**Six-axis industrial robot arm on its own stand**

**Who needs it and why**
- A rental firm hires robots to small factories for machine tending, cutting and palletizing.
- Each unit moves to a new site every few weeks. It gets knocked, run hard and serviced by whoever is there.

**What it must do**
- Payload 50 kg, reach 2,050 mm from the base axis to the wrist centre.
- Carry loads whose centre of gravity lies up to 250 mm out from the tool face and 150 mm off its axis.
- Turn at 100°/s or more on the first three axes, 200°/s or more at the wrist.
- Work through at least 300° round its base.
- Return to a point within ±0.2 mm.
- Reach 600 mm into a machine through an opening 250 mm square.

**Moving and siting**
- Arm and stand together under 900 kg.
- Feet within a 1.4 m square, anchored to the floor.
- Lifted by a fork truck, forks up to 150 × 60 mm, with or without the stand.
- The arm also bolts to customers' own pedestals: four M20 on a 480 mm square.

**Interfaces and environment**
- Tool face to ISO 9409-1-80-6-M8.
- Three-phase 400 V, 10 kW. The control cabinet is separate and plugs in.
- Machine-shop dust and coolant splash: IP54.

**Service**
- Any motor can be changed on site without taking the arm apart.

**Business**
- 300 a year.
- Mid-priced: cost matters, but a unit standing idle costs the renter more than a sturdier part.
- The maker has machining, grinding, sheet-metal, welding, moulding and paint shops, and regular suppliers of castings, forgings, extrusions, heat treatment, gears, drives and electrical parts.

## Design

**1. What the load asks of each axis**

The worst static case is the arm stretched out level, with the load at its farthest permitted place.

- Shoulder (A2): I estimate the link at 100 kg, elbow 85, forearm 10 and wrist 20. With levers of 0.4, 0.87, 1.46 and 1.9 m, and 50 kg at 2.35 m, that is about 2,790 N·m.
- Elbow (A3): 50 kg at 1.48 m plus forearm and wrist, about 985 N·m.
- Wrist roll and bend (A4, A5): 50 kg at √(425² + 150²) = 451 mm, plus the wrist itself, about 230 N·m.
- Tool axis (A6): 50 × 9.81 × 0.15 = 74 N·m.

**2. Link lengths that give the reach**

The shoulder lies 150 mm out from the base axis, the link is 870 mm, and the forearm is 1,016 mm long and runs 170 mm above A3. So 150 + 870 + √(170² + 1,016²) = 2,050 mm. The 170 mm offset also lets the wrist motors lie over the A3 motor: the lowest clears it by 170 − 51 − 50 − 65 = 4 mm.

**3. Wrist motors behind the elbow, not in the wrist**

Motors at the wrist would save the long shafts. But a 212 mm motor in line with a 40 mm reducer is 252 mm across the forearm, too wide for the machine opening. The A5 and A6 motors, 6 kg each, would also add 12 × 9.81 × 1.03 = 121 N·m to A2 out there. So they sit behind the elbow, and no cable runs along the forearm to be torn off.

- A4 turns the whole forearm through a hollow reducer.
- A5 is driven by a Ø30 tube shaft, A6 by a Ø15 shaft inside it. Both end in splines, so the wrist plugs on as a unit.
- Mitre gears turn the corner. Three spur gears under a flat cover take A6 past the A5 joint.
- The Ø15 shaft spans about 711 mm between bearings and would whirl at about 3,600 rpm. It runs at about 2,200.
- At rated torque it twists by about 0.5°, which the 35:1 reducer cuts to 0.014° at the flange.

The price is coupling: rolling the forearm turns the A5 and A6 motors, and bending the wrist turns A6. The controller must correct for both.

**4. No balancer at the shoulder**

To carry half the A2 load on a 200 mm crank, a spring would need 7.0 kN. That is a wearing part and a pinch point on a rental machine. A 3,700 N·m reducer holds the load unaided.

**5. A hollow base axis**

A motor on the A1 axis would push the harness outside, where it must wrap through 340°. The motor stands beside the axis instead and drives a 96-tooth gear on a hollow reducer. The Ø44 harness rises through a tube of 62 mm bore. The gears come before the reducer, so their backlash of 0.125 mm at 120 mm radius is divided by 35: about 0.06 mm at full reach.

**6. Motors and reducers**

All are bought: AC servos with brake and multi-turn encoder, and cycloidal reducers with their own main bearings.

| Axis | Motor, rated | Ratio | Axis rating | Needed | Speed |
|---|---|---|---|---|---|
| A1 | 35 N·m | 120 | 2,000 N·m | acceleration only | 150°/s |
| A2 | 35 N·m | 156 | 3,700 | 2,790 | 115°/s |
| A3 | 14.3 N·m | 120 | 1,250 | 985 | 150°/s |
| A4 | 4.77 N·m | 74 | 250 | 230 | 250°/s |
| A5 | 4.77 N·m | 69 | 250 | 230 | 250°/s |
| A6 | 4.77 N·m | 50 | 150 | 74 | 360°/s |

The A2 brake holds 44 × 156 = 6,860 N·m. Eighteen M10 and six M16 screws join the link to A2. At 45 kN each and a friction of 0.12, the M10s alone carry 18 × 45 × 0.12 × 0.111 = 10.8 kN·m, against a peak of 9.

**7. Stops against a careless hirer**

A2 and A3 meet polyurethane buffers 1° beyond their range. On A1 a dog under the drum meets a stop that swings aside to a lug, so contact comes only beyond half a turn, about 13° past the range. By my masses the loaded arm, stretched out at 150°/s, holds 540 × 2.62² / 2 = 1,850 J, which the 5,000 N·m peak takes 21° to stop, so the controller must slow A1 near its ends. In a crash the dog's nose bends, and the dog is replaced. What the buffers and their lugs bear at full speed must be worked out before release.

**8. Lifting and standing**

Four fork pockets, 188 × 88 mm inside, are screwed to the base rather than the stand, so the arm can be lifted alone. If two pockets carry all 795 kg, each bar sees 3,900 N at 121 mm. On 73 × 20 mm between the screw holes that is 97 MPa, safe for S235. The stand is 100 mm square tube between 20 mm plates, with one M20 floor anchor and two levelling screws at each foot. The A2 peak torque pulls about 9,000 / (2 × 1.15) = 3.9 kN on each of two anchors.

**9. Harness, sealing and earth**

The harness is tied inside the base, at the column's foot, at both openings of the hollow link and at the elbow. A1 therefore twists the length between the first two ties, and A2 and A3 bend free loops. Motors and reducers seat on O-rings, turning shafts have lip seals, and flat covers are bedded in liquid gasket. The link carries no motor, so it has an earth lead of its own.

**Making, at 300 a year**

- *Ductile iron, sand-cast, all but the drum with cores:* base, drum, column, link arm, elbow housing, wrist body. Welded boxes would need many seams tight to grease and more machining. Machined faces carry 3 mm of stock.
- *Aluminium A356-T6, sand-cast:* forearm tube and swing housing, to save weight beyond the elbow.
- *Aluminium 6061, turned, milled or laser-cut:* forearm adapter, A5 cover, gear case, flat cover.
- *16MnCr5, hobbed, case hardened, ground:* spur gears. Hubs smaller than the tooth roots let the hob run out.
- *C45 and 42CrMo4, turned, most of them ground:* cartridges, splined shafts, tool flange, stop pivot. The long shafts are cut from stock bought ground to h6.
- *S235 sheet, laser-cut, the brackets folded:* brackets, guards, plates.
- *S235 tube and plate, welded:* stand and fork pockets.

**Assembly**

1. Weld the stand and fit its two locating pins.
2. Join column, A1 reducer and drum, then screw them to the base from below. Fit the cable tube, harness and stop while the base is open.
3. Set this on the stand and fit the pockets and connector plate.
4. Fit the A2 reducer and both large motors, then hoist on the link.
5. Build the elbow on a bench with its reducers, long shafts and four motors, and bolt it to the link.
6. Slide the forearm over the shafts and plug on the finished wrist.
7. Connect and tie the harness, fill with grease, set the zeros: A1 by two notched brackets, the others with gauge pins.

For service each motor comes off outward with its pinion or sun gear. Before any motor but A1's is taken off, the load must come off the tool face and the arm be propped, because the brake goes with the motor. A small factory may have nothing fit to hold 215 kg of link, elbow, forearm and wrist, which could come down on someone. Before release, each unit must get supports of its own that hold A2 and A3. With the load off and the arm stretched out level, A2 still carries 2,790 − 50 × 9.81 × 2.35 = 1,640 N·m, and A3 985 − 50 × 9.81 × 1.48 = 260 N·m. A motor can fail in any pose, so a pin that fits at one angle is not enough. Still to be worked out are where the supports take hold of column, link and elbow, how they are set to the angle, and what the castings bear there. The model doesn't have these supports yet.

**Check against the brief**

- Payload 50 kg and load offset: holding torque met on every axis, with only 8% to spare on A4 and A5. There the load alone takes 221 of 250 N·m; the other 29 would hold all 20 kg of the wrist 148 mm out, farther than its centre lies. The castings at peak torque and the reducers' tilting load are to be tested.
- Reach: met, 2,050 mm.
- Speeds: met by ratio, slowest 115°/s and 250°/s, but not shown for A2 under full load. Lifting 2,790 N·m at 100°/s takes 4.9 kW before losses, about all that the 5.5 kW motor gives, so it is for short moves at best. The motor's torque at 2,600 rpm and the reducer's losses have yet to be set against it.
- Turn round the base: met, 340°.
- ±0.2 mm: to be tested.
- Machine opening: met with the wrist straight, about 190 × 170 mm, over more than 700 mm.
- Mass: met by estimate, 795 kg.
- Footprint: met, 1,260 mm.
- Forks, pedestal bolts, tool face: met, by pockets 188 × 88 mm inside, four Ø22 holes on a 480 mm square, and six M8 on Ø80 with a Ø50 pilot.
- IP54: to be tested.
- 10 kW supply: to be tested. The motors add up to 18.5 kW, so the controller must limit what runs together.
- Motor change: not met for A2 and A3 until the unit has its supports; met for the others, with the arm unloaded and propped.
- Cost: not costed; castings, reducers and motors need pricing first.
- Hard use: not shown; the life of reducers, gears and bearings has to be calculated for the hirer's duty.

**Weak spots still open**

- On this stand the link meets the edge of the top plate at about 139° forward, and some 10° sooner over a corner. Over a fork pocket it meets that first, at about 131°. The controller must limit A2 there; on a narrow pedestal, with the pockets unscrewed, the link can go farther. Should the controller fail, the link hits the stand before its buffer: a nearer A2 stop for this stand must be designed before release.
- The wrist axes have no hard stops and rely on the controller. Past its range A5 drives casting against casting, so it needs a buffer, or a calculation that the castings bear it.

design.py (build123d, millimetres) builds the pieces and their assembly, and ends with product, the parts list, where each made piece names the folder of its shop programs. Its other words: bodies: what moves as one, the first standing still; joins: how the copies of a body hold; joints: a tree, each at 0 in the pose drawn; couples: gears, screws, belts and cables; followers: pushed along until they touch; cables: drawn only; order: each copy with the way it comes from, and how far; show: about six seconds of the product at work; stands: false if it is held, hung or bolted down; mounted: what a wall, door or bench holds; pushed: stays until it is moved on; yearly: how many are made in a year; spec: the ratings, loads, sizes and flows of such a product; drives: what moves each axis; tools: tool points with their payload. Part 1 of 5:

FILE: design.py
"""Six-axis industrial robot arm, 50 kg at 2,050 mm, on its steel stand."""

import math
from collections import namedtuple
from functools import cache

from build123d import *


# Axes
A2_OUT, A2_UP = 150, 565  # shoulder, from the A1 axis and the base's seat
LINK = 870  # A2 to A3
FORE_UP, FORE = 170, 1016  # forearm's line above A3; A3 to the wrist centre along it
HAND = 175  # wrist centre to the tool face
A1_POSE, A2_POSE, A3_POSE, A5_POSE = 90, 39.6, -49, -66
A1_RANGE, A2_RANGE, A3_RANGE, A4_RANGE, A5_RANGE, A6_RANGE = (-170, 170), (-155, 95), (-80, 210), (-185, 185), (-125, 125), (-400, 400)
OVERRUN = 1  # the buffers of A2 and A3 meet this far beyond the range

STOCK = 3  # on the machined faces of castings
FACE_MILL_R = 31.5  # corners of seats that lie beside a high wall
LEAD = 0.5  # lead-in chamfer
PRESS, SEAT, SLIP = 0.02, 0.01, 0.04  # interference of a hub, and of a bearing (k5, N7); clearance off the shaft
SHRINK, CLOSE = 0.04, 0.02  # interference of a hub that has no key; clearance of a ring or spigot that only just slides
FLOAT = 0.5  # end room of a bearing that doesn't locate its shaft, and of a shoulder that must not bear
BORING_HEAD, MILL_PLAY = 100, 0.02  # wider bores are milled round, to the middle of H7
BACKLASH = 0.05  # of a mesh, in modules; each of its gears gives half
Dowel = namedtuple("Dowel", "d length seated")  # ISO 8734; seated: the length that is pressed in
SMALL_DOWEL, LARGE_DOWEL = Dowel(6, 16, 9), Dowel(12, 32, 18)
ZERO_HOLE, ZERO_DEPTH = 4, 7  # two such holes lie in one plane when an axis is at zero, and take the pins of its gauge
Buffer = namedtuple("Buffer", "d h m stud")
LARGE_BUFFER, SMALL_BUFFER = Buffer(50, 20, 10, 18), Buffer(25, 20, 6, 12)  # polyurethane
PITCH = {3: 0.5, 4: 0.7, 5: 0.8, 6: 1, 8: 1.25, 10: 1.5, 12: 1.75, 16: 2, 20: 2.5}
TAP_DRILL = {3: 2.5, 4: 3.3, 5: 4.2, 6: 5, 8: 6.8, 10: 8.5, 12: 10.2, 16: 14}
CLEAR = {3: 3.4, 4: 4.5, 5: 5.5, 6: 6.6, 8: 9, 10: 11, 12: 13.5, 16: 17.5, 20: 22}
HEAD = {3: (5.5, 2.5), 4: (7, 3), 5: (8.5, 4), 6: (10, 5), 8: (13, 6), 10: (16, 8), 12: (18, 10), 16: (24, 14)}  # ISO 4762: across, key
COUNTERBORE = {4: 8, 5: 10, 6: 11, 8: 15, 12: 20}


def around(r, angles):
    return [(r * math.cos(math.radians(a)), r * math.sin(math.radians(a))) for a in angles]


def ring(r, count, start=0):
    return around(r, [start + 360 * k / count for k in range(count)])


def clusters(r, middles, steps):
    return around(r, [middle + step for middle in middles for step in steps])


def corners(x, y):
    return [(x, y), (-x, y), (-x, -y), (x, -y)]


def oblong(x0, x1, y0, y1):
    return [(x0, y0), (x1, y0), (x1, y1), (x0, y1)]


def flipped(points):
    return [(x, -y) for x, y in points]


def mirrored(points):
    return [(-x, y) for x, y in points]


# Stand
STAND_H, STAND_W, PLATE_T = 290, 1030, 20
TUBE, TUBE_WALL, TUBE_R = 100, 5, 10
LEG_AT, LEG_L, RAIL_L = (STAND_W - TUBE) / 2, STAND_H - 2 * PLATE_T, STAND_W - 2 * TUBE
FOOT_W, FOOT_AT = 220, 520
ANCHORS, JACKS = [(62, 62)], [(52, -22), (-22, 52)]
GUSSET_W, GUSSET_H, GUSSET_T, GUSSET_AT = 100, 150, 12, 432
SPARE_HOLES = corners(371, 279) + corners(285, 368)
BASE_DOWELS = [(228, 155), (-228, -155)]  # a round pin and a diamond pin

# Base
BOLT_AT, FOOT_H = 240, 28
CONE_R0, CONE_R1, CONE_H, BASE_WALL = 232, 210, 140, 12
BOX_W, BOX_Y, BOX_H = 195, -275, 133  # half width, rear face, top
NECK_R, NECK_TOP, A1_SEAT, BASE_ROOF = 143, 164, 160, 128
DRAIN_R, DRAIN_D, DRAIN_Z = 65, 8, 151  # from the bottom of the A1 reducer to the front of the neck
PAD_H = 36
POCKET_W, POCKET_H, POCKET_L, POCKET_WALL, POCKET_X, POCKET_Y = 200, 100, 100, 6, 356, 155
BAR_L, BAR_X = 240, 216
BAR_SCREWS = [(19, -25), (19, 25)]
PANEL_T, PANEL_Z, PANEL_H = 4, 67, 130
PANEL_SCREWS = corners(186, 57) + [(186, 0), (-186, 0), (0, 57), (0, -57)]
POWER_AT, SIGNAL_AT, EARTH_AT = (-104, -7), (20, -7), (-45, 38)
PLUG_AT = [(-142, 37), (-92, 37)]
HATCH_AT, HATCH_W, HATCH_H, HATCH_T = (122, 0), 106, 100, 2
HATCH_SCREWS = corners(47, 44)
BOARD_W, BOARD_H, BOARD_T, STANDOFF = 78, 72, 1.6, 10
BOARD_SCREWS, HOLDER_PEGS, BOARD_PLUG_AT = corners(35, 32), [(0, 26), (0, 2)], (-10, -28)
STOP_Y, STOP_ARM, STOP_T, STOP_H = -178, 55, 15, 25
STOP_SWING, STOP_POSE = 53, 50  # the stop swings aside to a lug, so that A1 meets it only beyond half a turn
STOP_LUG_TOP = 146
PIVOT_D, PIVOT_NOSE, PIVOT_L, PIVOT_SEAT = 25, 22, 26, 108  # with 1 of end play on the cast face
POST_AT, POST_H, POST_T = (64, -236), 108, 5
ZERO_SCREWS = [(12, -8), (12, 8)]
BASE_PLUG_AT = (-146, -231)

# A1: drum, column and centre gear
DRUM_R, DRUM_Z, COLUMN_Z = 172, 166, 268
A1_RING_R = 156
A1_FROM_TOP = around(A1_RING_R, [-135, -112.5, -90, -67.5, -45, -22.5, 112.5, 135])
A1_FROM_BELOW = around(A1_RING_R, [-157.5, 180, 157.5, 0, 22.5, 45, 67.5, 90])
A1_TOP_SEAT, A1_LOW_SEAT, FOOT_HOLE = 300, 210, 14.5
DOG_T, DOG_R = 15, 232
DOG_SCREWS, DOG_DOWELS = around(160, [173.5, 186.5]), around(158, [165.5, 194.5])
DOG_PLAY = 0.2  # on its dowels, so that any dog goes on any drum
FOOT_R, FOOT_TOP, DOME_R, DOME_TOP = 182, 318, 130, 372
GEAR_ROOM_R, GEAR_ROOM_TOP = 128, 350
CABLE_TUBE_D, CABLE_TUBE_BORE, CABLE_TUBE_TOP = 70, 62, 372
BOOT_D, BOOT_H, BOOT_Z = 80, 23, 369  # closes the tube round the harness
CABLE_TUBE_SCREWS, CABLE_TUBE_FLANGE, TUBE_SEAL_Z = ring(44, 4, 45), 6, 52
GRIP_Y, GRIP_FOOT, GRIP_TIES = 42, 20, [22, 40]  # the bracket that holds the leads under the tube
A1_MODULE, A1_TEETH, A1_PINION_TEETH, A1_GEAR_Z, A1_GEAR_W = 2.5, 96, 28, 322, 24
A1_GEAR_SCREWS = ring(64, 6)
A1_GEAR_STEP = A1_GEAR_W + 2 - FLOAT  # the shoulder of its bearing, whose outer ring floats in the column
A1_MOTOR_ANGLE, A1_MOTOR_Z = 57, 400
A1_MOTOR_AT = around(A1_MODULE * (A1_TEETH + A1_PINION_TEETH) / 2, [A1_MOTOR_ANGLE])[0]
LEDGE_Y, LEDGE_Z, LEDGE_W, LEDGE_L, LEDGE_H = -184, 322, 120, 84, 40
LEDGE_SCREWS, TIES, TIE_AT, TIE_SPAN = [-20, 20], [-20, 0, 20], 58, 26
POINTER_X, POINTER_Y, POINTER_Z, POINTER_H, POINTER_L = 194, POST_AT[0], BOX_H + POST_H + 2, 55, 46  # it faces the post when A1 is at zero
ZERO_NOTCH = 4
WEB_Y, GUARD_AT, GUARD_TURN, GUARD_SCREWS = -22, (76, 424), -61, [(-12, 0), (12, 0)]
SHEET_T = 4

# A2: shoulder housing and link arm
SHOULDER_R, SHOULDER_FACE, SHOULDER_BACK, A2_SEAT, A2_MOTOR_Y = 176, -36, 62, -10, 82
A2_PLUG_Y, A2_PLUGS = 74, [(0, -122), (0, 122)]  # fill and drain
LUG_R, LUG_Y, LUG_W = 195, -73, 44
A2_JACK_HOLES, A2_ZERO = (0, 45, 90, 180, 225, 270), 180
BOSS2_R, BOSS3_R, WAIST, LINK_RIDGE, LINK_DRAFT, LINK_WALL = 150, 112, 99, -184, 7, 11
LINK_BACK2, LINK_BACK3, FLOOR2, FLOOR3, CLOVER = -106, -160, -144, -182, 4
CROWN = [(-152, -198), (500, -260), (984, -222)]  # the outer face: along the link, across
OPEN2_R, OPEN2_END, OPEN3_R, OPEN3_END = 128, 118, 86, 735
A2_CLUSTERS, A3_CLUSTERS = (30, 150, 270), (90, 210, 330)
A2_SMALL = clusters(111, A2_CLUSTERS, (-32.5, -19.5, -6.5, 6.5, 19.5, 32.5))
A2_LARGE = clusters(86, A2_CLUSTERS, (-10, 10))
A3_SCREWS = clusters(64, A3_CLUSTERS, (-32, -16, 0, 16, 32)) + clusters(47, A3_CLUSTERS, (-20, 20))
LINK_HOLES = [(side * 39, z) for z in (222, 654) for side in (-1, 1)]
CLAMP_AT2, CLAMP_AT3, CLAMP_H, CLAMP_W = (-170, 78), (-186, LINK - 76), 56, 68
CLAMP_SCREWS, CLAMP_TIES = [-14, 14], [18, 30]
LUG3_R, LUG3_Y, LUG3_W, LUG3_BUFFERS = 166, -144, 60, (-13.5, 13.5)
STAR_R, STAR_ARM, STAR_W, STAR_DEPTH = 30, 66, 26, 8  # the recess between the A3 screws
LINK_EARTH_Z = 45

# A3 and A4: elbow housing
ELBOW_R, ELBOW_FACE, A3_SEAT, A3_MOTOR_Y = 128, -138, -122, -56
CHEEK_Y, CHEEK_T = -128, 14
MOTOR_X, MOTOR_PLATE_T = -72, 22
SNOUT_X, SNOUT_R, CHAMBER_R = -243, 95, 80
FLARE_R, BLOCK_Y, CHIN_X, CHIN_AT = 142, -156, -171, (-42, 62)
TOP_PAD, TOP_PAD_HOLES = 109, [(x, y) for y in (20, -20) for x in (-138, -110)]
GUARD_PAD, LEAD_GUARD_SCREWS = 100, [(-162, 60), (-138, 60)]
WRIST_MODULE = 1.5
A4_TEETH, A5_TEETH, A6_TEETH = (72, 30), (60, 42), (40, 28)  # wheel, pinion
A4_GEAR_X, A5_GEAR_X, A6_GEAR_X, SPUR_W = -129, -114, -98, 12  # rear faces
A4_BEARING_X, A4_INPUT_X = -150, -166
A4_ANGLE, A5_ANGLE, A6_ANGLE = 137, 43, 270  # where the motors stand round the forearm's line
A4_MOTOR_AT, A5_MOTOR_AT, A6_MOTOR_AT = (around(WRIST_MODULE * sum(teeth) / 2, [angle])[0] for teeth, angle in ((A4_TEETH, A4_ANGLE), (A5_TEETH, A5_ANGLE), (A6_TEETH, A6_ANGLE)))
A4_GEAR_SCREWS = ring(31, 6, 30)
TAIL_X, WAVE_H = -96, 1.6  # a sprung bearing in the motor plate carries the tail of the long shafts, and preloads their bearings
END_WASHER = (6.6, 28, 3)  # a bolt draws each long pinion against its motor's shoulder

# Forearm
ADAPTER_R, ADAPTER_X, ARM_X0, ARM_X1, ARM_FLANGE_T = 80, -282, -325, -853, 18
ARM_R, ARM_WALL, ARM_NECK_R, ARM_PILOT = 60, 7, 42.5, 100
ADAPTER_SCREWS, ARM_SCREWS = ring(41, 12, 15), ring(71, 12)
WRIST_SCREWS = clusters(52, (45, 135, 225, 315), (-24, -8, 8, 24))
ARM_DOWEL, WRIST_DOWEL, A4_ZERO_X = around(71, [75]), around(52, [90]), (-212, -290)
# The long shafts end in splines, and are carried just behind them. All from the wrist centre
HOLLOW_D, HOLLOW_BORE, HOLLOW_X0, HOLLOW_X1 = 30, 20, 200, FORE + A5_GEAR_X - 13
INNER_D, INNER_X0, INNER_X1 = 15, 150, FORE + TAIL_X + 9
HOLLOW_KEY_X, INNER_KEY_X = HOLLOW_X1 - 10, FORE + A6_GEAR_X - 7
Spline = namedtuple("Spline", "module teeth x0 x1 relief")  # involute teeth, centred on their flanks; relief: for the hob
HOLLOW_SPLINE, INNER_SPLINE, SPLINE_PLAY = Spline(1, 34, 148, 170, 16), Spline(0.8, 16, 132, 146, 10), 0.03
WEB_X, ARM_BEARING_X, NOSE_BEARING_X, NOSE_END, SLEEVE_END = 186, 190, 183, 226, 172
SnapRing = namedtuple("SnapRing", "groove slot thick wide gap")
ARM_RING = SnapRing(53.5, 1.6, 1.5, 2.3, 7)  # SB 52, without lugs: keeps the bearing in the web when the aluminium is warm

# Wrist
WRIST_X, WRIST_FLANGE_T = FORE + ARM_X1, 22
HEAD_R, HEAD_Y, DISC_R, DISC_Y0, DISC_Y1, WRIST_BORE = 45, -50, 66, 25, 40, 68
A5_OUT_SCREWS = around(53, [*range(147, 214, 11), *range(64, 98, 11), *range(263, 297, 11)])  # clear of the neck
HOLDER_D, HOLDER_T, HOLDER_X = 88, 10, 49
HOLDER_SCREWS = ring(39, 3, 90)
A6_FRONT_X, A6_REAR_X, A5_ZERO = 56, 103, 60  # the bearings of the A6 pinion
RING_R, RING_Y0, RING_Y1 = 85, 45, 72
BARREL_R, BARREL_Z, DECK_Z, SWING_CLEAR = 66, -143, -63, 45.5
CASE_Y, CASE_T, CASE_FLOOR, COVER_T = -56, 22, 9, 4
CASE_BOSS, IDLER_SHOULDER = 5, 1.5
COVER = [(50, 30), (21, 56), (-21, 56), (-50, 30), (-50, -102), (-21, -127), (21, -127), (50, -102)]
COVER_SCREWS = [(side * x, z) for x, z in ((18, 49), (43, 26), (43, -25), (43, -46), (43, -97), (18, -120)) for side in (-1, 1)]
CASE_SCREWS = [(side * x, z) for x, z in ((30, -78), (28, -101)) for side in (-1, 1)]
SIDE_TEETH, IDLER_TEETH, SIDE_Y, SIDE_W = 26, 34, 66, 10
IDLER_Z = -WRIST_MODULE * (SIDE_TEETH + IDLER_TEETH) / 2
CROSS_Z = 2 * IDLER_Z
CARTRIDGE_D, CARTRIDGE_Y0, CARTRIDGE_Y1 = 40, 29, 65
UPPER_LOCK_Y, LOWER_LOCK_Y, LOCK_R, LOCK_GROOVE = 43, 47, 33, 19.4  # a set screw in a groove holds each cartridge against the thrust of its mitre gear
THRUST_T = 4  # needle cage between two hardened washers
FLANGE_D, FLANGE_T, TOOL_CIRCLE, TOOL_PILOT, TOOL_PIN = 100, 14, 80, 50, 8  # ISO 9409-1-80-6-M8
FLANGE_SCREWS, FLANGE_DOWEL, FLANGE_SPIGOT, SPIGOT_H = ring(32.5, 12, 15), [(-TOOL_CIRCLE / 2, 0)], 40, 3
A6_CLUSTERS = (45, 135, 225, 315)

# Bought units
Key = namedtuple("Key", "w h length sunk hub square", defaults=[False])  # DIN 6885: depth in the shaft and in the hub; form B has square ends
SMALL_KEY, LOW_KEY = Key(4, 4, 12, 2.5, 1.8, True), Key(6, 4, 14, 2.5, 1.8)
Mitre = namedtuple("Mitre", "module teeth face bore hub back key")  # back: from the apex to the hub's end
LARGE_MITRE, SMALL_MITRE = Mitre(2, 30, 11, 28, 43, 49, LOW_KEY), Mitre(1.5, 24, 7, 12, 22, 28, SMALL_KEY)
Plug = namedtuple("Plug", "thread pitch body length")
M23, M40 = Plug(23, 1, 28, 66), Plug(40, 1.5, 46, 96)
Motor = namedtuple("Motor", "frame length flange pilot circle screw shaft reach key cap gap stator torque rpm top brake kg plug")  # gap: the rotor's diameter
LARGE_MOTOR = Motor(176, 264, 18, 114.3, 200, 12, 35, 79, Key(10, 8, 56, 5, 3.3), 132, 92, 140, 35, 1500, 3000, 44, 24, M40)
ELBOW_MOTOR = Motor(130, 235, 12, 110, 145, 8, 24, 55, Key(8, 7, 36, 4, 3.3), 122, 66, 106, 14.3, 2000, 3000, 20, 13, M23)
WRIST_MOTOR = Motor(100, 212, 10, 95, 115, 6, 19, 40, Key(6, 6, 25, 3.5, 2.8), 96, 50, 82, 4.77, 3000, 5000, 8, 6, M23)
MOTOR_SPIGOT, SHOULDER, SET_SCREW_Z = 5, 4, 11  # a motor's pilot ends, and its shaft begins, this far before its flange; from there to a pinion's set screw
CENTRE_TAPS = {19: (6, 16), 24: (8, 19), 35: (12, 28)}  # DIN 332 D, by the shaft: thread, depth
A2_SUN_D, A2_SUN_END, A3_SUN_D, A3_SUN_END = 58, 10, 42, 8
SUN_CLEAR = 2  # a bolt draws each sun gear against its motor's shoulder, and the carrier clears its head
# Cycloidal reducers: z = 0 is the back of the case's flange, the output lies toward +z
Reducer = namedtuple("Reducer", "pilot pilot_l flange flange_t body body_l hub face screw holes taps ratio oring rated kg")
A1_REDUCER = Reducer(280, 10, 332, 28, 280, 100, 240, COLUMN_Z - A1_SEAT, 12, ring(A1_RING_R, 16), [(ring(95, 12, 15), 16, 28)], 35, (284, 3), 2000, 48)
A2_REDUCER = Reducer(276, 28, 326, 26, 284, 92, 250, 102, 12, ring(153, 16, 11.25), [(A2_SMALL, 10, 22), (A2_LARGE, 16, 28)], 156, (278, 3), 3700, 45)
A3_REDUCER = Reducer(166, 36, 204, 16, 168, 34, 156, 42, 8, ring(93, 18), [(A3_SCREWS, 10, 20)], 120, (168, 2), 1250, 13)
A4_REDUCER = Reducer(156, 36, 190, 14, 158, 36, 140, 43, 6, ring(87, 24), [(ADAPTER_SCREWS, 8, 16)], 31, (158, 2), 265, 8.5)
A5_REDUCER = Reducer(134, 6, 168, 8, 134, 36, 122, 40, 6, ring(77, 12, 15), [(A5_OUT_SCREWS, 5, 14)], 49, (136, 2), 250, 3.8)
A6_REDUCER = Reducer(104, 27, 132, 7, 110, 25, FLANGE_D, BARREL_Z + HAND - FLANGE_T, 5, clusters(60.5, A6_CLUSTERS, (-17, -5.7, 5.7, 17)), [(FLANGE_SCREWS, 6, 12)], 35, (106, 1.5), 165, 2.8)
A1_OUT_SCREWS = A1_REDUCER.taps[0][0]
A1_OUT_HOLES = [([(0, -DRAIN_R)], DRAIN_D, A1_REDUCER.face + A1_REDUCER.pilot_l)]
A6_OUT_HOLES = [([(0, 0)], FLANGE_SPIGOT, SPIGOT_H + 0.5), (FLANGE_DOWEL, SMALL_DOWEL.d, SMALL_DOWEL.seated)]
# O-rings: bore and cord. A groove is 0.78 of the cord deep, which squeezes it by 22%, and 1.35 of it wide.
TUBE_SEAL, ADAPTER_SEAL, DISC_SEAL, DRAIN_SEAL, MOTOR_CORD = (66, 2.5), (38, 2), (74, 2), (10, 2), 1.5
GROOVE_DEPTH, GROOVE_WIDTH = 0.78, 1.35
# Lip seals DIN 3760: shaft, bore, width
A5_SEAL, A6_SEAL, INNER_SEAL, CASE_SEAL = (45, 62, 8), (15, 32, 7), (15, 24, 7), (50, 62, 5)
Connector = namedtuple("Connector", "w holes length gland cable levers")  # rectangular industrial housings, sizes 24B and 6B
POWER, SIGNAL = Connector(120, corners(65, 16), 100, 36, 24, 2), Connector(60, corners(35, 16), 94, 30, 17, 1)
GLAND_L, HARNESS_D = 28, 44  # the harness's fabric sleeve is smooth and round
Bearing = namedtuple("Bearing", "name bore outside width")
B6001, B6002, B6202, B6802, B6901, B6902 = (Bearing(f"BEARING {number}", *sizes) for number, *sizes in (
    (6001, 12, 28, 8), (6002, 15, 32, 9), (6202, 15, 35, 11), (6802, 15, 24, 5), (6901, 12, 24, 6), (6902, 15, 28, 7)))
THIN30, THIN40, THIN50, THIN80 = (Bearing(f"thin section bearing {d} x {od} x {w}, radial, {kn} kN", d, od, w) for d, od, w, kn in (
    (30, 42, 7, 2.9), (40, 52, 7, 3.4), (50, 65, 7, 6.1), (80, 100, 10, 15)))


# Faces, named by the way they look
def top(z, x=0, y=0):
    return Plane((x, y, z), (1, 0, 0), (0, 0, 1))


def under(z, x=0, y=0):
    return Plane((x, y, z), (1, 0, 0), (0, 0, -1))


def near(y, x=0, z=0):
    return Plane((x, y, z), (1, 0, 0), (0, -1, 0))


def far(y, x=0, z=0):
    return Plane((x, y, z), (1, 0, 0), (0, 1, 0))


def front(x, y=0, z=0):
    return Plane((x, y, z), (0, -1, 0), (-1, 0, 0))


def rear(x, y=0, z=0):
    return Plane((x, y, z), (0, 1, 0), (1, 0, 0))


def flank(radius, angle, y, way, x=0, z=0):
    """A face that lies along a radius about a y axis, and looks round it one way or the other."""
    c, s = math.cos(math.radians(angle)), math.sin(math.radians(angle))
    return Plane((x + radius * c, y, z + radius * s), (c, 0, s), (-way * s, 0, way * c))


def radial(at, radius, angle):
    """A face that looks outward from the normal of another."""
    x, y = around(1, [angle])[0]
    out = at.x_dir * x + at.y_dir * y
    return Plane(at.origin + out * radius, at.z_dir, out)


# Features. Those that a machine makes are listed as they are modelled, so that its programs take the same sizes.
Feature = namedtuple("Feature", "kind name at size")
FEATURES = []


def listed(kind, name, at, **size):
    FEATURES.append(Feature(kind, name, at, size))


def chamfered(profile):
    """A profile's points; a third number breaks that corner by so much."""
    points = []
    for before, corner, after in zip([profile[-1], *profile], profile, [*profile[1:], profile[0]]):
        ends = [(Vector(*other[:2]) - Vector(*corner[:2])).normalized() * corner[2] for other in (before, after)] if len(corner) > 2 else [Vector()]
        points += [(corner[0] + end.X, corner[1] + end.Y) for end in ends]
    return points


def outline(points, radius=0):
    """A polygon with round corners; a third number gives a corner a radius of its own."""
    with BuildSketch() as shape:
        with BuildLine():
            Polyline(*[p[:2] for p in points], close=True)
        make_face()
        for p in points:
            if r := p[2] if len(p) > 2 else radius:
                fillet(shape.vertices().sort_by_distance((*p[:2], 0))[0], r)
    return shape.sketch


def revolved(profile, at=Plane.XY, mode=Mode.ADD, cast=False):
    """Revolves (radius, height) about the normal of a face. A third number chamfers a corner, or rounds a cast one."""
    section = at.location * Plane.XZ.location * outline(profile if cast else chamfered(profile))
    return revolve(section, Axis(at.origin, at.z_dir), mode=mode)


def raised(at, shape, height, radius=0, mode=Mode.ADD):
    """Extrudes a sketch, or a polygon's points, from a face."""
    sketch = outline(shape, radius) if isinstance(shape, list) else shape
    return extrude(at.location * sketch, height, dir=at.z_dir, mode=mode)


def padded(at, points, height, radius, edge):
    """A cast pad, rib or wall, whose edges are round."""
    solid = raised(at, points, height, radius, Mode.PRIVATE).solid()
    add(solid.fillet(edge, solid.edges().filter_by(at)))


def blend(radius):
    """Fills the seam that the last feature has left."""
    fillet(edges(Select.NEW), radius)


def rod(at, d, z0, z1, points=((0, 0),), mode=Mode.ADD):
    add([Solid.make_cylinder(d / 2, z1 - z0, Plane(at.from_local_coords((x, y, z0)), at.x_dir, at.z_dir)) for x, y in points], mode=mode)


def sunk(at, points, profile):
    """Cuts one round shape at each point of a face."""
    tool = Solid.revolve(Face(Wire.make_polygon([(r, 0, z) for r, z in profile])), 360, Axis.Z)
    add([tool.moved(at.location * Pos(*point)) for point in points], mode=Mode.SUBTRACT)


def turned(profile):
    listed("turned", "", Plane.XY, profile=profile)
    revolved(profile)


def cored(core):
    """The rooms of a casting, with the prints by which their cores lie in the mould."""
    listed("core", "", Plane.XY, shape=core.part)


def faced(name, at, d, above=2 * STOCK, walled=False):
    listed("round", name, at, d=d, depth=0, above=above, lead=0, fit=False, walled=walled)
    rod(at, d, 0, above, mode=Mode.SUBTRACT)


def bored(name, at, d, depth, lead=LEAD, fit=False):
    listed("round", name, at, d=d, depth=depth, above=0, lead=lead, fit=fit or bool(lead))
    mouth = [(d / 2, -lead), (d / 2 + lead, 0), (0, 0)] if lead else [(d / 2, 0), (0, 0)]
    sunk(at, [(0, 0)], [(0, -depth), (d / 2, -depth), *mouth])


def grooved(name, at, snap):
    """The groove of a snap ring in a bore, over a face."""
    listed("groove", name, at, d=snap.groove, width=snap.slot)
    rod(at, snap.groove, 0, snap.slot, mode=Mode.SUBTRACT)


def milled(name, at, points, radius=10, above=2 * STOCK):
    """Clears a polygon down to a face."""
    shape = outline(points, radius)
    listed("pocket", name, at, points=points, shape=shape, above=above, radius=radius)
    raised(at, shape, above, mode=Mode.SUBTRACT)


def drilled(name, at, points, d, depth, counterbore=None, above=0.0):
    """Through holes; the counterbore is (diameter, depth)."""
    wide, deep = counterbore or (d, 0)
    if counterbore:
        listed("spot", name, at.offset(-deep), points=points, d=wide, above=deep + above)
    listed("hole", name, at.offset(-deep), points=points, d=d, depth=depth - deep)
    mouth = [(d / 2, -deep), (wide / 2, -deep)] if counterbore else []
    sunk(at, points, [(0, -depth - 1), (d / 2, -depth - 1), *mouth, (wide / 2, above + 0.5), (0, above + 0.5)])


def passage(name, at, d, depth):
    """A blind drilled hole."""
    listed("hole", name, at, points=[(0, 0)], d=d, depth=depth - 1)
    sunk(at, [(0, 0)], [(0, -depth - 0.3 * d), (d / 2, -depth), (d / 2, 0.5), (0, 0.5)])


def spot_faced(name, at, points, d, above):
    listed("spot", name, at, points=points, d=d, above=above)
    rod(at, d, 0, above, points, Mode.SUBTRACT)


def tapped(name, at, points, m, depth, through=0, pitch=None):
    """Threads of a depth; the tap drill goes three pitches further, or through."""
    core = m - pitch if pitch else TAP_DRILL[m]
    pitch = pitch or PITCH[m]
    reach = through + 1 if through else depth + 3 * pitch
    listed("thread", name, at, points=points, m=m, pitch=pitch, core=core, depth=depth, reach=reach, through=through)
    end = [(0, -reach), (m / 2, -reach)] if depth == through else [(0, -reach - 0.3 * core), (core / 2, -reach), (core / 2, -depth), (m / 2, -depth)]
    sunk(at, points, [*end, (m / 2, 0.5), (0, 0.5)])


def reamed(name, at, points, d, depth):
    listed("reamed", name, at, points=points, d=d, depth=depth)
    sunk(at, points, [(0, -depth - 1), (d / 2, -depth - 1), (d / 2, 0.5), (0, 0.5)])


def dowelled(name, at, points, d, depth):
    """Blind reamed holes; the drill goes a little further."""
    listed("reamed", name, at, points=points, d=d, depth=depth, blind=True)
    core = d - 0.2
    sunk(at, points, [(0, -depth - 1 - 0.3 * core), (core / 2, -depth - 1), (core / 2, -depth), (d / 2, -depth), (d / 2, 0.5), (0, 0.5)])


def dowel_seat(name, at, points, dowel):
    dowelled(name, at, points, dowel.d - PRESS, dowel.seated)


def dowel_hole(name, at, points, dowel):
    """For the end that stands out."""
    dowelled(name, at, points, dowel.d + CLOSE, dowel.length - dowel.seated + 1)


def zero_hole(name, at):
    """Drilled and reamed in the piece's jig."""
    listed("gauge", f"{name} zero gauge", at, points=[(0, 0)], d=ZERO_HOLE, depth=ZERO_DEPTH - 1)
    sunk(at, [(0, 0)], [(0, -ZERO_DEPTH - 0.3 * ZERO_HOLE), (ZERO_HOLE / 2, -ZERO_DEPTH), (ZERO_HOLE / 2, 0.5), (0, 0.5)])


def piloted(name, at, d, depth, lead=LEAD):
    """The bore for the pilot of a bought unit."""
    bored(name, at, d + MILL_PLAY * (d > BORING_HEAD), depth, lead, fit=True)


def motor_seat(name, at, motor, lead=0.3, wall=0):
    """The bore for a motor's pilot, with an O-ring round it. Where the shaft carries a sun gear, it is cut through the wall in the set-up of the reducer's seat."""
    bored(f"O-ring of the {name}", at, round(motor.pilot + 2 * GROOVE_WIDTH * MOTOR_CORD, 1), GROOVE_DEPTH * MOTOR_CORD, 0)
    mouth = at.offset(-GROOVE_DEPTH * MOTOR_CORD)
    if wall:
        piloted(f"pilot of the {name}", Plane(at.offset(-wall).origin, at.x_dir, -at.z_dir), motor.pilot, wall + STOCK + 1, 0)
    piloted(f"pilot of the {name}", mouth, motor.pilot, MOTOR_SPIGOT, lead)


def grease_ports(ports, m=10):
    """Each is a face, and the wall behind it."""
    for at, wall in ports:
        tapped("grease port", at, [(0, 0)], m, min(wall, 12), wall, pitch=1)


def cartridge_lock(at, sunk_by):
    drilled("way to the set screw", at.offset(sunk_by), [(0, 0)], CLEAR[5], sunk_by - 1)
    tapped("set screw of the cartridge", at, [(0, 0)], 5, LOCK_R - CARTRIDGE_D / 2, LOCK_R - CARTRIDGE_D / 2)


def keyseat(d, z, key):
    """A slot for a key in a shaft along z, on its +x side."""
    at, w, length = Plane((d / 2, 0, z), (0, 0, 1), (1, 0, 0)), key.w - PRESS, key.length + key.w * key.square
    listed("keyseat", "key seat", at, w=w, length=length, depth=key.sunk)
    with BuildSketch(mode=Mode.PRIVATE) as slot:
        SlotOverall(length, w)
    raised(at.offset(-key.sunk), slot.sketch, key.sunk + 1, mode=Mode.SUBTRACT)


def keyway(d, w, deep, z0, z1):
    """A keyway through a bore along z, on its +x side."""
    listed("keyway", "keyway", Plane.XY, w=w, to=d / 2 + deep, z0=z0, z1=z1)
    raised(top(z0), oblong(0, d / 2 + deep, -w / 2, w / 2), z1 - z0, mode=Mode.SUBTRACT)


def half_tooth(module, teeth, radius, backlash):
    """Half the angle that an involute tooth of 20 degrees fills at a radius."""
    pitch, pressure = module * teeth / 2, math.radians(20)
    there = math.acos(min(1, pitch * math.cos(pressure) / radius))
    return (math.pi * module - backlash) / (4 * pitch) + math.tan(pressure) - pressure - math.tan(there) + there


def gap(module, teeth, backlash, place):
    """The outline of one gap between teeth; place(radius, angle) puts a point where it belongs."""
    pitch = module * teeth / 2
    root, out = pitch - 1.25 * module, pitch + 1.2 * module
    radii = [start := max(root + 0.25 * module, pitch * math.cos(math.radians(20))), (start + pitch) / 2, pitch, (pitch + out) / 2, out]
    wide = [math.pi / teeth - half_tooth(module, teeth, r, backlash) for r in radii]
    left, right = ([place(r, side * a) for r, a in zip(radii, wide)] for side in (1, -1))
    rim = [right[-1], place(out + module, -wide[-1]), place(out + module, wide[-1]), left[-1]]
    floor = [left[0], place(root, 0.7 * wide[0]), place(root, -0.7 * wide[0]), right[0]]
    return Wire([Edge.make_spline(left), Edge.make_spline(right), *(Edge.make_line(a, b) for run in (rim, floor) for a, b in zip(run, run[1:]))])


def toothed(module, teeth, z0, z1, backlash=None):
    """Spur teeth about z, one of them on +x."""
    backlash = backlash or round(BACKLASH * module, 3)
    listed("teeth", "teeth", Plane.XY, module=module, teeth=teeth, z0=z0, z1=z1, backlash=backlash)
    cutter = Solid.extrude(Face(gap(module, teeth, backlash, lambda r, a: Vector(r * math.cos(a), r * math.sin(a), z0))), (0, 0, z1 - z0))
    add([cutter.moved(Rot(0, 0, (k + 0.5) * 360 / teeth)) for k in range(teeth)], mode=Mode.SUBTRACT)


def tip(module, teeth):
    return module * (teeth + 2) / 2


def spline_radii(spline):
    """The relief behind the shaft's teeth, the hub's bore, and the shaft's tips."""
    pitch = spline.module * spline.teeth / 2
    return [pitch + share * spline.module for share in (-1.5, -0.5, 1)]


def splined_shaft(spline):
    toothed(spline.module, spline.teeth, spline.x0, spline.x1, 2 * SPLINE_PLAY)


def splined_hub(spline, z0, z1):
    m, teeth, (_, bore, tips) = spline.module, spline.teeth, spline_radii(spline)
    side = [(r, math.degrees(half_tooth(m, teeth, r, 0))) for r in (bore, m * teeth / 2, tips + 0.15 * m)]
    points = [around(r, [360 * k / teeth + way * half])[0] for k in range(teeth) for way in (-1, 1) for r, half in side[::-way]]
    listed("spline", "spline", Plane.XY, points=points, z0=z0, z1=z1)
    raised(top(z0), points, z1 - z0, mode=Mode.SUBTRACT)


def plate(shape, thickness):
    listed("plate", "", Plane.XY, shape=shape, thickness=thickness)
    raised(Plane.XY, shape, thickness)


def boss(shape, height):
    """Left standing on the underside of a plate."""
    listed("outline", "boss", under(-height), shape=shape, thickness=height, past=0)
    raised(under(0), shape, height)


def notched_nose(length):
    """The end of a zero mark."""
    return outline([(0, -16, 0), (length, -16), (length, -ZERO_NOTCH, 0), (length - ZERO_NOTCH, 0, 0.5), (length, ZERO_NOTCH, 0), (length, 16), (0, 16, 0)], 3)


def pierced(points, radius=0, holes=(), windows=()):
    """A blank's sketch: holes are (diameter, points), windows (points, radius)."""
    with BuildSketch() as blank:
        add(outline(points, radius))
        for d, places in holes:
            with Locations(*places):
                Circle(d / 2, mode=Mode.SUBTRACT)
        for window in windows:
            add(outline(*window), mode=Mode.SUBTRACT)
    return blank.sketch


def folded(legs, bends, t=SHEET_T):
    """Sheet that is folded up by right angles. Each leg is (flat length, sketch from x = 0); each bend is (y0, y1)."""
    listed("folded", "", Plane.XY, legs=legs, bends=bends, thickness=t)
    at = Plane.XY
    for (length, shape), bend in zip(legs, [*bends, None]):
        raised(at, shape, t)
        if bend:
            edge = at.location * rear(length).location * outline(oblong(*bend, 0, t))
            revolve(edge, Axis(at.from_local_coords((length, 0, 2 * t)), -at.y_dir), 90)
            at = Plane(at.from_local_coords((length + 2 * t, 0, 2 * t)), at.z_dir, -at.x_dir)


def box_section(w, h, wall, length):
    listed("section", "", Plane.XY, w=w, h=h, wall=wall, r=2 * wall, length=length)
    with BuildSketch() as section:
        RectangleRounded(w, h, 2 * wall)
        RectangleRounded(w - 2 * wall, h - 2 * wall, wall, mode=Mode.SUBTRACT)
    raised(Plane.XY, section.sketch, length)


def motor_holes(motor):
    return ring(motor.circle / 2, 4, 45)


def moved(points, by):
    return [(x + by[0], y + by[1]) for x, y in points]


# ---------------------------------------------------------------- Stand


def make_stand_top():
    with BuildPart() as part:
        plate(pierced(corners(STAND_W / 2, STAND_W / 2), TUBE_R, [(CLEAR[20], corners(BOLT_AT, BOLT_AT)), (24, SPARE_HOLES)]), PLATE_T)
        drilled("weep hole of the base", top(PLATE_T), [(0, 0)], 5, PLATE_T)
        reamed("dowels", top(PLATE_T), BASE_DOWELS, LARGE_DOWEL.d - PRESS, PLATE_T)
    return part.part


def make_stand_leg():
    with BuildPart() as part:
        box_section(TUBE, TUBE, TUBE_WALL, LEG_L)
    return part.part


def make_stand_rail():
    with BuildPart() as part:
        box_section(TUBE, TUBE, TUBE_WALL, RAIL_L)
    return part.part


def make_foot_plate():
    with BuildPart() as part:
        plate(pierced(corners(FOOT_W / 2, FOOT_W / 2), 5, [(CLEAR[20], ANCHORS), (CLEAR[20], [(LEG_AT - FOOT_AT, LEG_AT - FOOT_AT)])]), PLATE_T)  # the last hole vents the leg
        tapped("levelling screws", top(PLATE_T), JACKS, 16, PLATE_T, PLATE_T)
    return part.part


def make_gusset():
    with BuildPart() as part:
        plate(outline([(0, 0), (GUSSET_W, 0), (GUSSET_W, 8), (8, GUSSET_H), (0, GUSSET_H)]), GUSSET_T)
    return part.part


# ---------------------------------------------------------------- Base


DRAIN_PORT = (radial(top(DRAIN_Z), NECK_R + 1, 90), NECK_R + 1 - DRAIN_R)


@cache
def base_casting():
    with BuildPart() as part:
        revolved([(0, -STOCK), (CONE_R0, -STOCK), (CONE_R1, CONE_H, 5), (NECK_R + 2, CONE_H, 5), (NECK_R, NECK_TOP + STOCK), (0, NECK_TOP + STOCK)], cast=True)
        # Connector box
        raised(far(BOX_Y - STOCK), [(-BOX_W - 8, STOCK, 0), (BOX_W + 8, STOCK, 0), (BOX_W, -BOX_H), (-BOX_W, -BOX_H)], 220, 4)
        blend(8)
        # Feet, and the pads of the fork pockets
        for side in (-1, 1):
            raised(top(-STOCK), oblong(side * 190, side * 245, -110, 110), 15 + STOCK)
        for sx, sy in corners(1, 1):
            foot = [(110, 150), (150, 100), (255, 100), (255, 200), (282, 218), (282, 255), (255, 277), (205, 277), (150, 215)]
            raised(top(-STOCK), [(sx * x, sy * y) for x, y in foot], FOOT_H + 2 * STOCK, 6)
            raised(top(FOOT_H), [(sx * x, sy * y) for x, y in oblong(150, 253, 103, 207)], PAD_H + STOCK - FOOT_H, 8)
        # The rim is broken where the stop sits, between two lugs
        raised(top(BOX_H), [(-70, -230), (70, -230), (62, -190), (34, -153), (-34, -153), (-62, -190)], 12, mode=Mode.SUBTRACT)
        for side in (-1, 1):
            raised(top(BOX_H - 2), [(side * 66, -212), (side * 82, -212), (side * 84, -170), (side * 56, -170), (side * 56, -198)], STOP_LUG_TOP - BOX_H + 2, 3)
            raised(rear(side * 73 - 8), [(-118, CONE_H - 1), (-174, CONE_H - 1), (-174, STOP_LUG_TOP), (-170, STOP_LUG_TOP)], 16)
        rod(top(BOX_H, *BASE_PLUG_AT), 22, -2, 2)
        # Hollow, open below and at the rear
        roof = BASE_ROOF - STOCK
        with BuildPart(mode=Mode.SUBTRACT) as core:
            revolved([(0, -20), (CONE_R0 - BASE_WALL, -20), (CONE_R0 - BASE_WALL, -10), (CONE_R1 - BASE_WALL, roof - 4, 14), (122, roof - 4, 3), (118, roof, 3), (0, roof)], cast=True)
            raised(top(-10), oblong(-BOX_W + 15, BOX_W - 15, BOX_Y + 14, -60), BOX_H - BASE_WALL + 8, 12)
            raised(near(BOX_Y + 20, 0, PANEL_Z), corners(177, 49), 40, 8)
            rod(top(0), CABLE_TUBE_D + 2 - 2 * STOCK, 100, 185)
        cored(core)
        revolved([(0, PIVOT_SEAT - STOCK), (24, PIVOT_SEAT - STOCK), (27, BASE_ROOF), (0, BASE_ROOF)], top(0, 0, STOP_Y))
    return part.part


def make_base():
    with BuildPart() as part:
        add(base_casting())
        milled("seat", under(0), corners(330, 330), 40)
        faced("seat of the screws and the cable tube", under(BASE_ROOF), 230)
        drilled("A1 output screws", under(BASE_ROOF), A1_OUT_SCREWS, CLEAR[16], NECK_TOP + STOCK - BASE_ROOF)
        tapped("cable tube screws", under(BASE_ROOF), CABLE_TUBE_SCREWS, 6, 16)
        dowel_hole("dowels", under(0), flipped(BASE_DOWELS), LARGE_DOWEL)
        faced("seat of the stop's pivot", under(PIVOT_SEAT, 0, STOP_Y), 54)
        bored("pivot of the stop", under(PIVOT_SEAT, 0, STOP_Y), PIVOT_D, PIVOT_L)
        faced("neck", top(NECK_TOP), 2 * NECK_R + 6)
        piloted("pilot of the A1 reducer", top(NECK_TOP), A1_REDUCER.hub, NECK_TOP - A1_SEAT)
        bored("way of the cable tube", top(A1_SEAT), CABLE_TUBE_D + 2, A1_SEAT - BASE_ROOF + 1)
        bored("O-ring of the drain", top(A1_SEAT, 0, DRAIN_R), DRAIN_SEAL[0] + 2 * DRAIN_SEAL[1], GROOVE_DEPTH * DRAIN_SEAL[1], 0)
        passage("drain", top(A1_SEAT, 0, DRAIN_R), DRAIN_D, A1_SEAT - DRAIN_Z)
        grease_ports([DRAIN_PORT])
        for sx, sy in corners(1, 1):
            milled("foot", top(FOOT_H), [(sx * x, sy * y) for x, y in oblong(213, 300, 212, 300)])
            milled("pocket pad", top(PAD_H), [(sx * x, sy * y) for x, y in oblong(BAR_X - 2, 275, 102, 222)], 9.5)
        drilled("anchor bolts", top(FOOT_H), corners(BOLT_AT, BOLT_AT), CLEAR[20], FOOT_H)
        tapped("fork pocket screws", top(PAD_H), [(sx * (BAR_X + x), sy * (POCKET_Y + y)) for x, y in BAR_SCREWS for sx, sy in corners(1, 1)], 12, 18)
        tapped("zero post screws", top(BOX_H, *POST_AT), [(y, -x) for x, y in ZERO_SCREWS], 5, 14, 14)
        tapped("spare port", top(BOX_H + 2), [BASE_PLUG_AT], 10, 16, 16, pitch=1)
        for face, side in ((under(PANEL_Z + 2), -1), (top(PANEL_Z - 2), 1)):
            milled("face of the connector plate", face, oblong(-BOX_W - 28, BOX_W + 28, side * BOX_Y, side * (BOX_Y - 20)), 9.5, PANEL_Z + 6)
        tapped("connector plate screws", near(BOX_Y, 0, PANEL_Z), PANEL_SCREWS, 5, 9)
    return part.part


def make_fork_pocket():
    with BuildPart() as part:
        box_section(POCKET_W, POCKET_H, POCKET_WALL, POCKET_L)
    return part.part


def make_pocket_bar():
    with BuildPart() as part:
        plate(outline(oblong(0, BAR_L, -POCKET_L / 2, POCKET_L / 2), 3), PLATE_T)
        drilled("screws", top(PLATE_T), BAR_SCREWS, CLEAR[12], PLATE_T)
    return part.part


def make_connector_plate():
    with BuildPart() as part:
        windows = [(moved(corners(c.w / 2 - 6, 17.5), at), 2) for c, at in ((POWER, POWER_AT), (SIGNAL, SIGNAL_AT))]  # cut-outs 24B and 6B
        windows.append((moved(corners(BOARD_W / 2 + 2, BOARD_H / 2 + 2), HATCH_AT), 3))
        plate(pierced(corners(BOX_W, PANEL_H / 2), 4, [(CLEAR[5], PANEL_SCREWS), (22, PLUG_AT)], windows), PANEL_T)
        tapped("connectors and battery cover", top(PANEL_T), moved(POWER.holes, POWER_AT) + moved(SIGNAL.holes, SIGNAL_AT) + moved(HATCH_SCREWS, HATCH_AT) + [EARTH_AT], 4, PANEL_T, PANEL_T)
    return part.part


def make_battery_cover():
    with BuildPart() as part:
        plate(pierced(corners(HATCH_W / 2, HATCH_H / 2), 4, [(CLEAR[4], HATCH_SCREWS), (4.2, BOARD_SCREWS)]), HATCH_T)
    return part.part


def make_battery_board():  # backs up the six encoders
    with BuildPart() as part:
        plate(pierced(corners(BOARD_W / 2, BOARD_H / 2), 2, [(3.2, BOARD_SCREWS), (3.45, HOLDER_PEGS)]), BOARD_T)
    return part.part


def make_a1_stop():
    with BuildPart() as part:
        plate(outline([(-22, 22, 21), (22, 22, 21), (22, -20, 40), (15, -STOP_ARM - 15), (-15, -STOP_ARM - 15), (-22, -20, 40)], 13), STOP_H)
        milled("arm", top(STOP_T), oblong(-36, 36, 15 - STOP_ARM, 36), 8, STOP_H - STOP_T)
        bored("pivot", top(STOP_T), PIVOT_NOSE, STOP_T + 0.5)
    return part.part


def make_stop_pivot():  # z = 0 is the sole of the stop
    with BuildPart() as part:
        r, nose = (PIVOT_D - 0.1) / 2, (PIVOT_NOSE + SHRINK) / 2
        turned([(0, -PIVOT_L - 4), (16, -PIVOT_L - 4, LEAD), (16, -PIVOT_L, LEAD), (r, -PIVOT_L), (r, 0, 0.3), (nose, 0), (nose, STOP_T, LEAD), (0, STOP_T)])
    return part.part


def make_zero_post():
    with BuildPart() as part:
        foot, upright, nose = 20, POST_H - 4 * POST_T, 14
        legs = [(foot, outline(oblong(0, foot, -16, 16))), (upright, outline(oblong(0, upright, -16, 16))), (nose, notched_nose(nose))]
        folded(legs, [(-16, 16)] * 2, POST_T)
        drilled("screws", under(0), ZERO_SCREWS, CLEAR[5], POST_T)
    return part.part

# ---------------------------------------------------------------- A1 and the column


@cache
def drum_casting():
    with BuildPart() as part:
        bore = A1_REDUCER.body / 2 + 2
        revolved([(bore + 2, DRUM_Z - STOCK), (DRUM_R - 1.8, DRUM_Z - STOCK), (DRUM_R + 0.2, COLUMN_Z + 2), (bore, COLUMN_Z + 2)])
    return part.part


def make_drum():
    with BuildPart() as part:
        add(drum_casting())
        seat = COLUMN_Z - A1_REDUCER.flange_t
        faced("top", top(COLUMN_Z - 1), 2 * DRUM_R + 8)
        bored("seat of the reducer's flange", top(COLUMN_Z - 1), A1_REDUCER.flange + 0.2, COLUMN_Z - 1 - seat)
        tapped("screws from above", top(seat), A1_FROM_TOP, 12, 24)
        faced("underside", under(DRUM_Z), 2 * DRUM_R + 8)
        drilled("screws from below", under(DRUM_Z), flipped(A1_FROM_BELOW), CLEAR[12], seat - DRUM_Z, (COUNTERBORE[12], A1_LOW_SEAT - DRUM_Z))
        tapped("dog screws", under(DRUM_Z), DOG_SCREWS, 8, 18)
        dowel_seat("dog dowels", under(DRUM_Z), DOG_DOWELS, LARGE_DOWEL)
    return part.part


def make_a1_dog():  # the dowels bear the drive's peak torque; in a crash the nose bends, and the dog is replaced
    with BuildPart() as part:
        side = [(-145, 26, 0), (-137.5, 53), (-165, 53), (-175, 16, 8), (-DOG_R, 9)]
        plate(outline([(-147, 0, 0), *side, *((x, -y, *r) for x, y, *r in side[::-1])], 3), DOG_T)
        drilled("screws", under(0), DOG_SCREWS, CLEAR[8], DOG_T, (COUNTERBORE[8], 8))
        reamed("dowels", under(0), DOG_DOWELS, LARGE_DOWEL.d + DOG_PLAY, DOG_T)
    return part.part


def make_cable_tube():
    with BuildPart() as part:
        inside, outside, length = CABLE_TUBE_BORE / 2, CABLE_TUBE_D / 2 - SLIP / 2, CABLE_TUBE_TOP - BASE_ROOF
        root, low, high = outside - GROOVE_DEPTH * TUBE_SEAL[1], TUBE_SEAL_Z - 1.7, TUBE_SEAL_Z + 1.7
        turned([(inside, -CABLE_TUBE_FLANGE, 2), (52, -CABLE_TUBE_FLANGE, LEAD), (52, 0, LEAD), (outside, 0), (outside, low), (root, low), (root, high), (outside, high),
                (outside, length, 1.5), (inside, length, 1.5)])
        drilled("screws", under(-CABLE_TUBE_FLANGE), CABLE_TUBE_SCREWS, CLEAR[6], CABLE_TUBE_FLANGE)
    return part.part


def make_lead_bracket():  # takes the twist of A1 off the connectors
    with BuildPart() as part:
        leg, holes = GRIP_TIES[-1] + 2, [(GRIP_Y + y, x) for x, y in CABLE_TUBE_SCREWS[2:]]
        slots = [(moved(corners(3, 2), (x - 2 * SHEET_T, side * TIE_SPAN / 2)), 1) for x in GRIP_TIES for side in (-1, 1)]
        folded([(GRIP_FOOT, pierced(oblong(0, GRIP_FOOT, -42, 42), 4, [(CLEAR[6], holes)])),
                (leg, pierced([(0, -22, 0), (leg, -22), (leg, 22), (0, 22, 0)], 4, windows=slots))], [(-22, 22)])
    return part.part


def make_a1_centre_gear():
    with BuildPart() as part:
        r, w, seat = tip(A1_MODULE, A1_TEETH), A1_GEAR_W, (THIN80.bore + 2 * SEAT) / 2
        step, end = A1_GEAR_STEP, A1_GEAR_STEP + THIN80.width
        turned([(37, -3, LEAD), (50 - SLIP / 2, -3, LEAD), (50 - SLIP / 2, 0), (r, 0, LEAD), (r, w, LEAD), (43, w), (43, step), (seat, step), (seat, end, LEAD), (37, end, LEAD)])
        drilled("screws", top(w), A1_GEAR_SCREWS, CLEAR[8], w, (COUNTERBORE[8], 9))
        toothed(A1_MODULE, A1_TEETH, 0, w)
    return part.part


def pinion(motor, module, teeth, z0, z1, hub, screw):
    """A pinion that is keyed on a motor's shaft; z = 0 is the shaft's shoulder."""
    with BuildPart() as part:
        r, bore = tip(module, teeth), motor.shaft / 2
        turned([(bore, 0, LEAD), (hub / 2, 0, LEAD), (hub / 2, z0), (r, z0, LEAD), (r, z1, LEAD), (bore, z1, LEAD)])
        tapped("set screw", Plane((-hub / 2, 0, SET_SCREW_Z), (0, 0, 1), (-1, 0, 0)), [(0, 0)], screw, hub / 2 - bore + 1, hub / 2 - bore + 1)
        keyway(motor.shaft, motor.key.w, motor.key.hub, 0, z1)
        toothed(module, teeth, z0, z1)
    return part.part


def make_a1_pinion():
    low = A1_MOTOR_Z - SHOULDER - A1_GEAR_Z
    return pinion(LARGE_MOTOR, A1_MODULE, A1_PINION_TEETH, low - A1_GEAR_W - 1, low + 1, 56, 8)


COLUMN_PLUG = top(A2_UP + SHOULDER_R + 8, -129, -2)
# The room of each reducer has two grease ports, one to fill and one to let out
COLUMN_PORTS = [(radial(top(290), FOOT_R - 0.6, 101.25), 48), (far(A1_MOTOR_AT[1] + 89, A1_MOTOR_AT[0], A1_MOTOR_Z - 15), 41),
                *((far(A2_PLUG_Y, x - A2_OUT, A2_UP - z), 36) for x, z in A2_PLUGS)]
STOP_FACES2 = [flank(LUG_R, 90 - end - way * OVERRUN, LUG_Y, way, -A2_OUT, A2_UP).offset(-LUG_W / 2 - LARGE_BUFFER.h) for end, way in zip(A2_RANGE, (-1, 1))]
GUARD_FACE = near(WEB_Y, *GUARD_AT).rotated((0, -GUARD_TURN, 0))
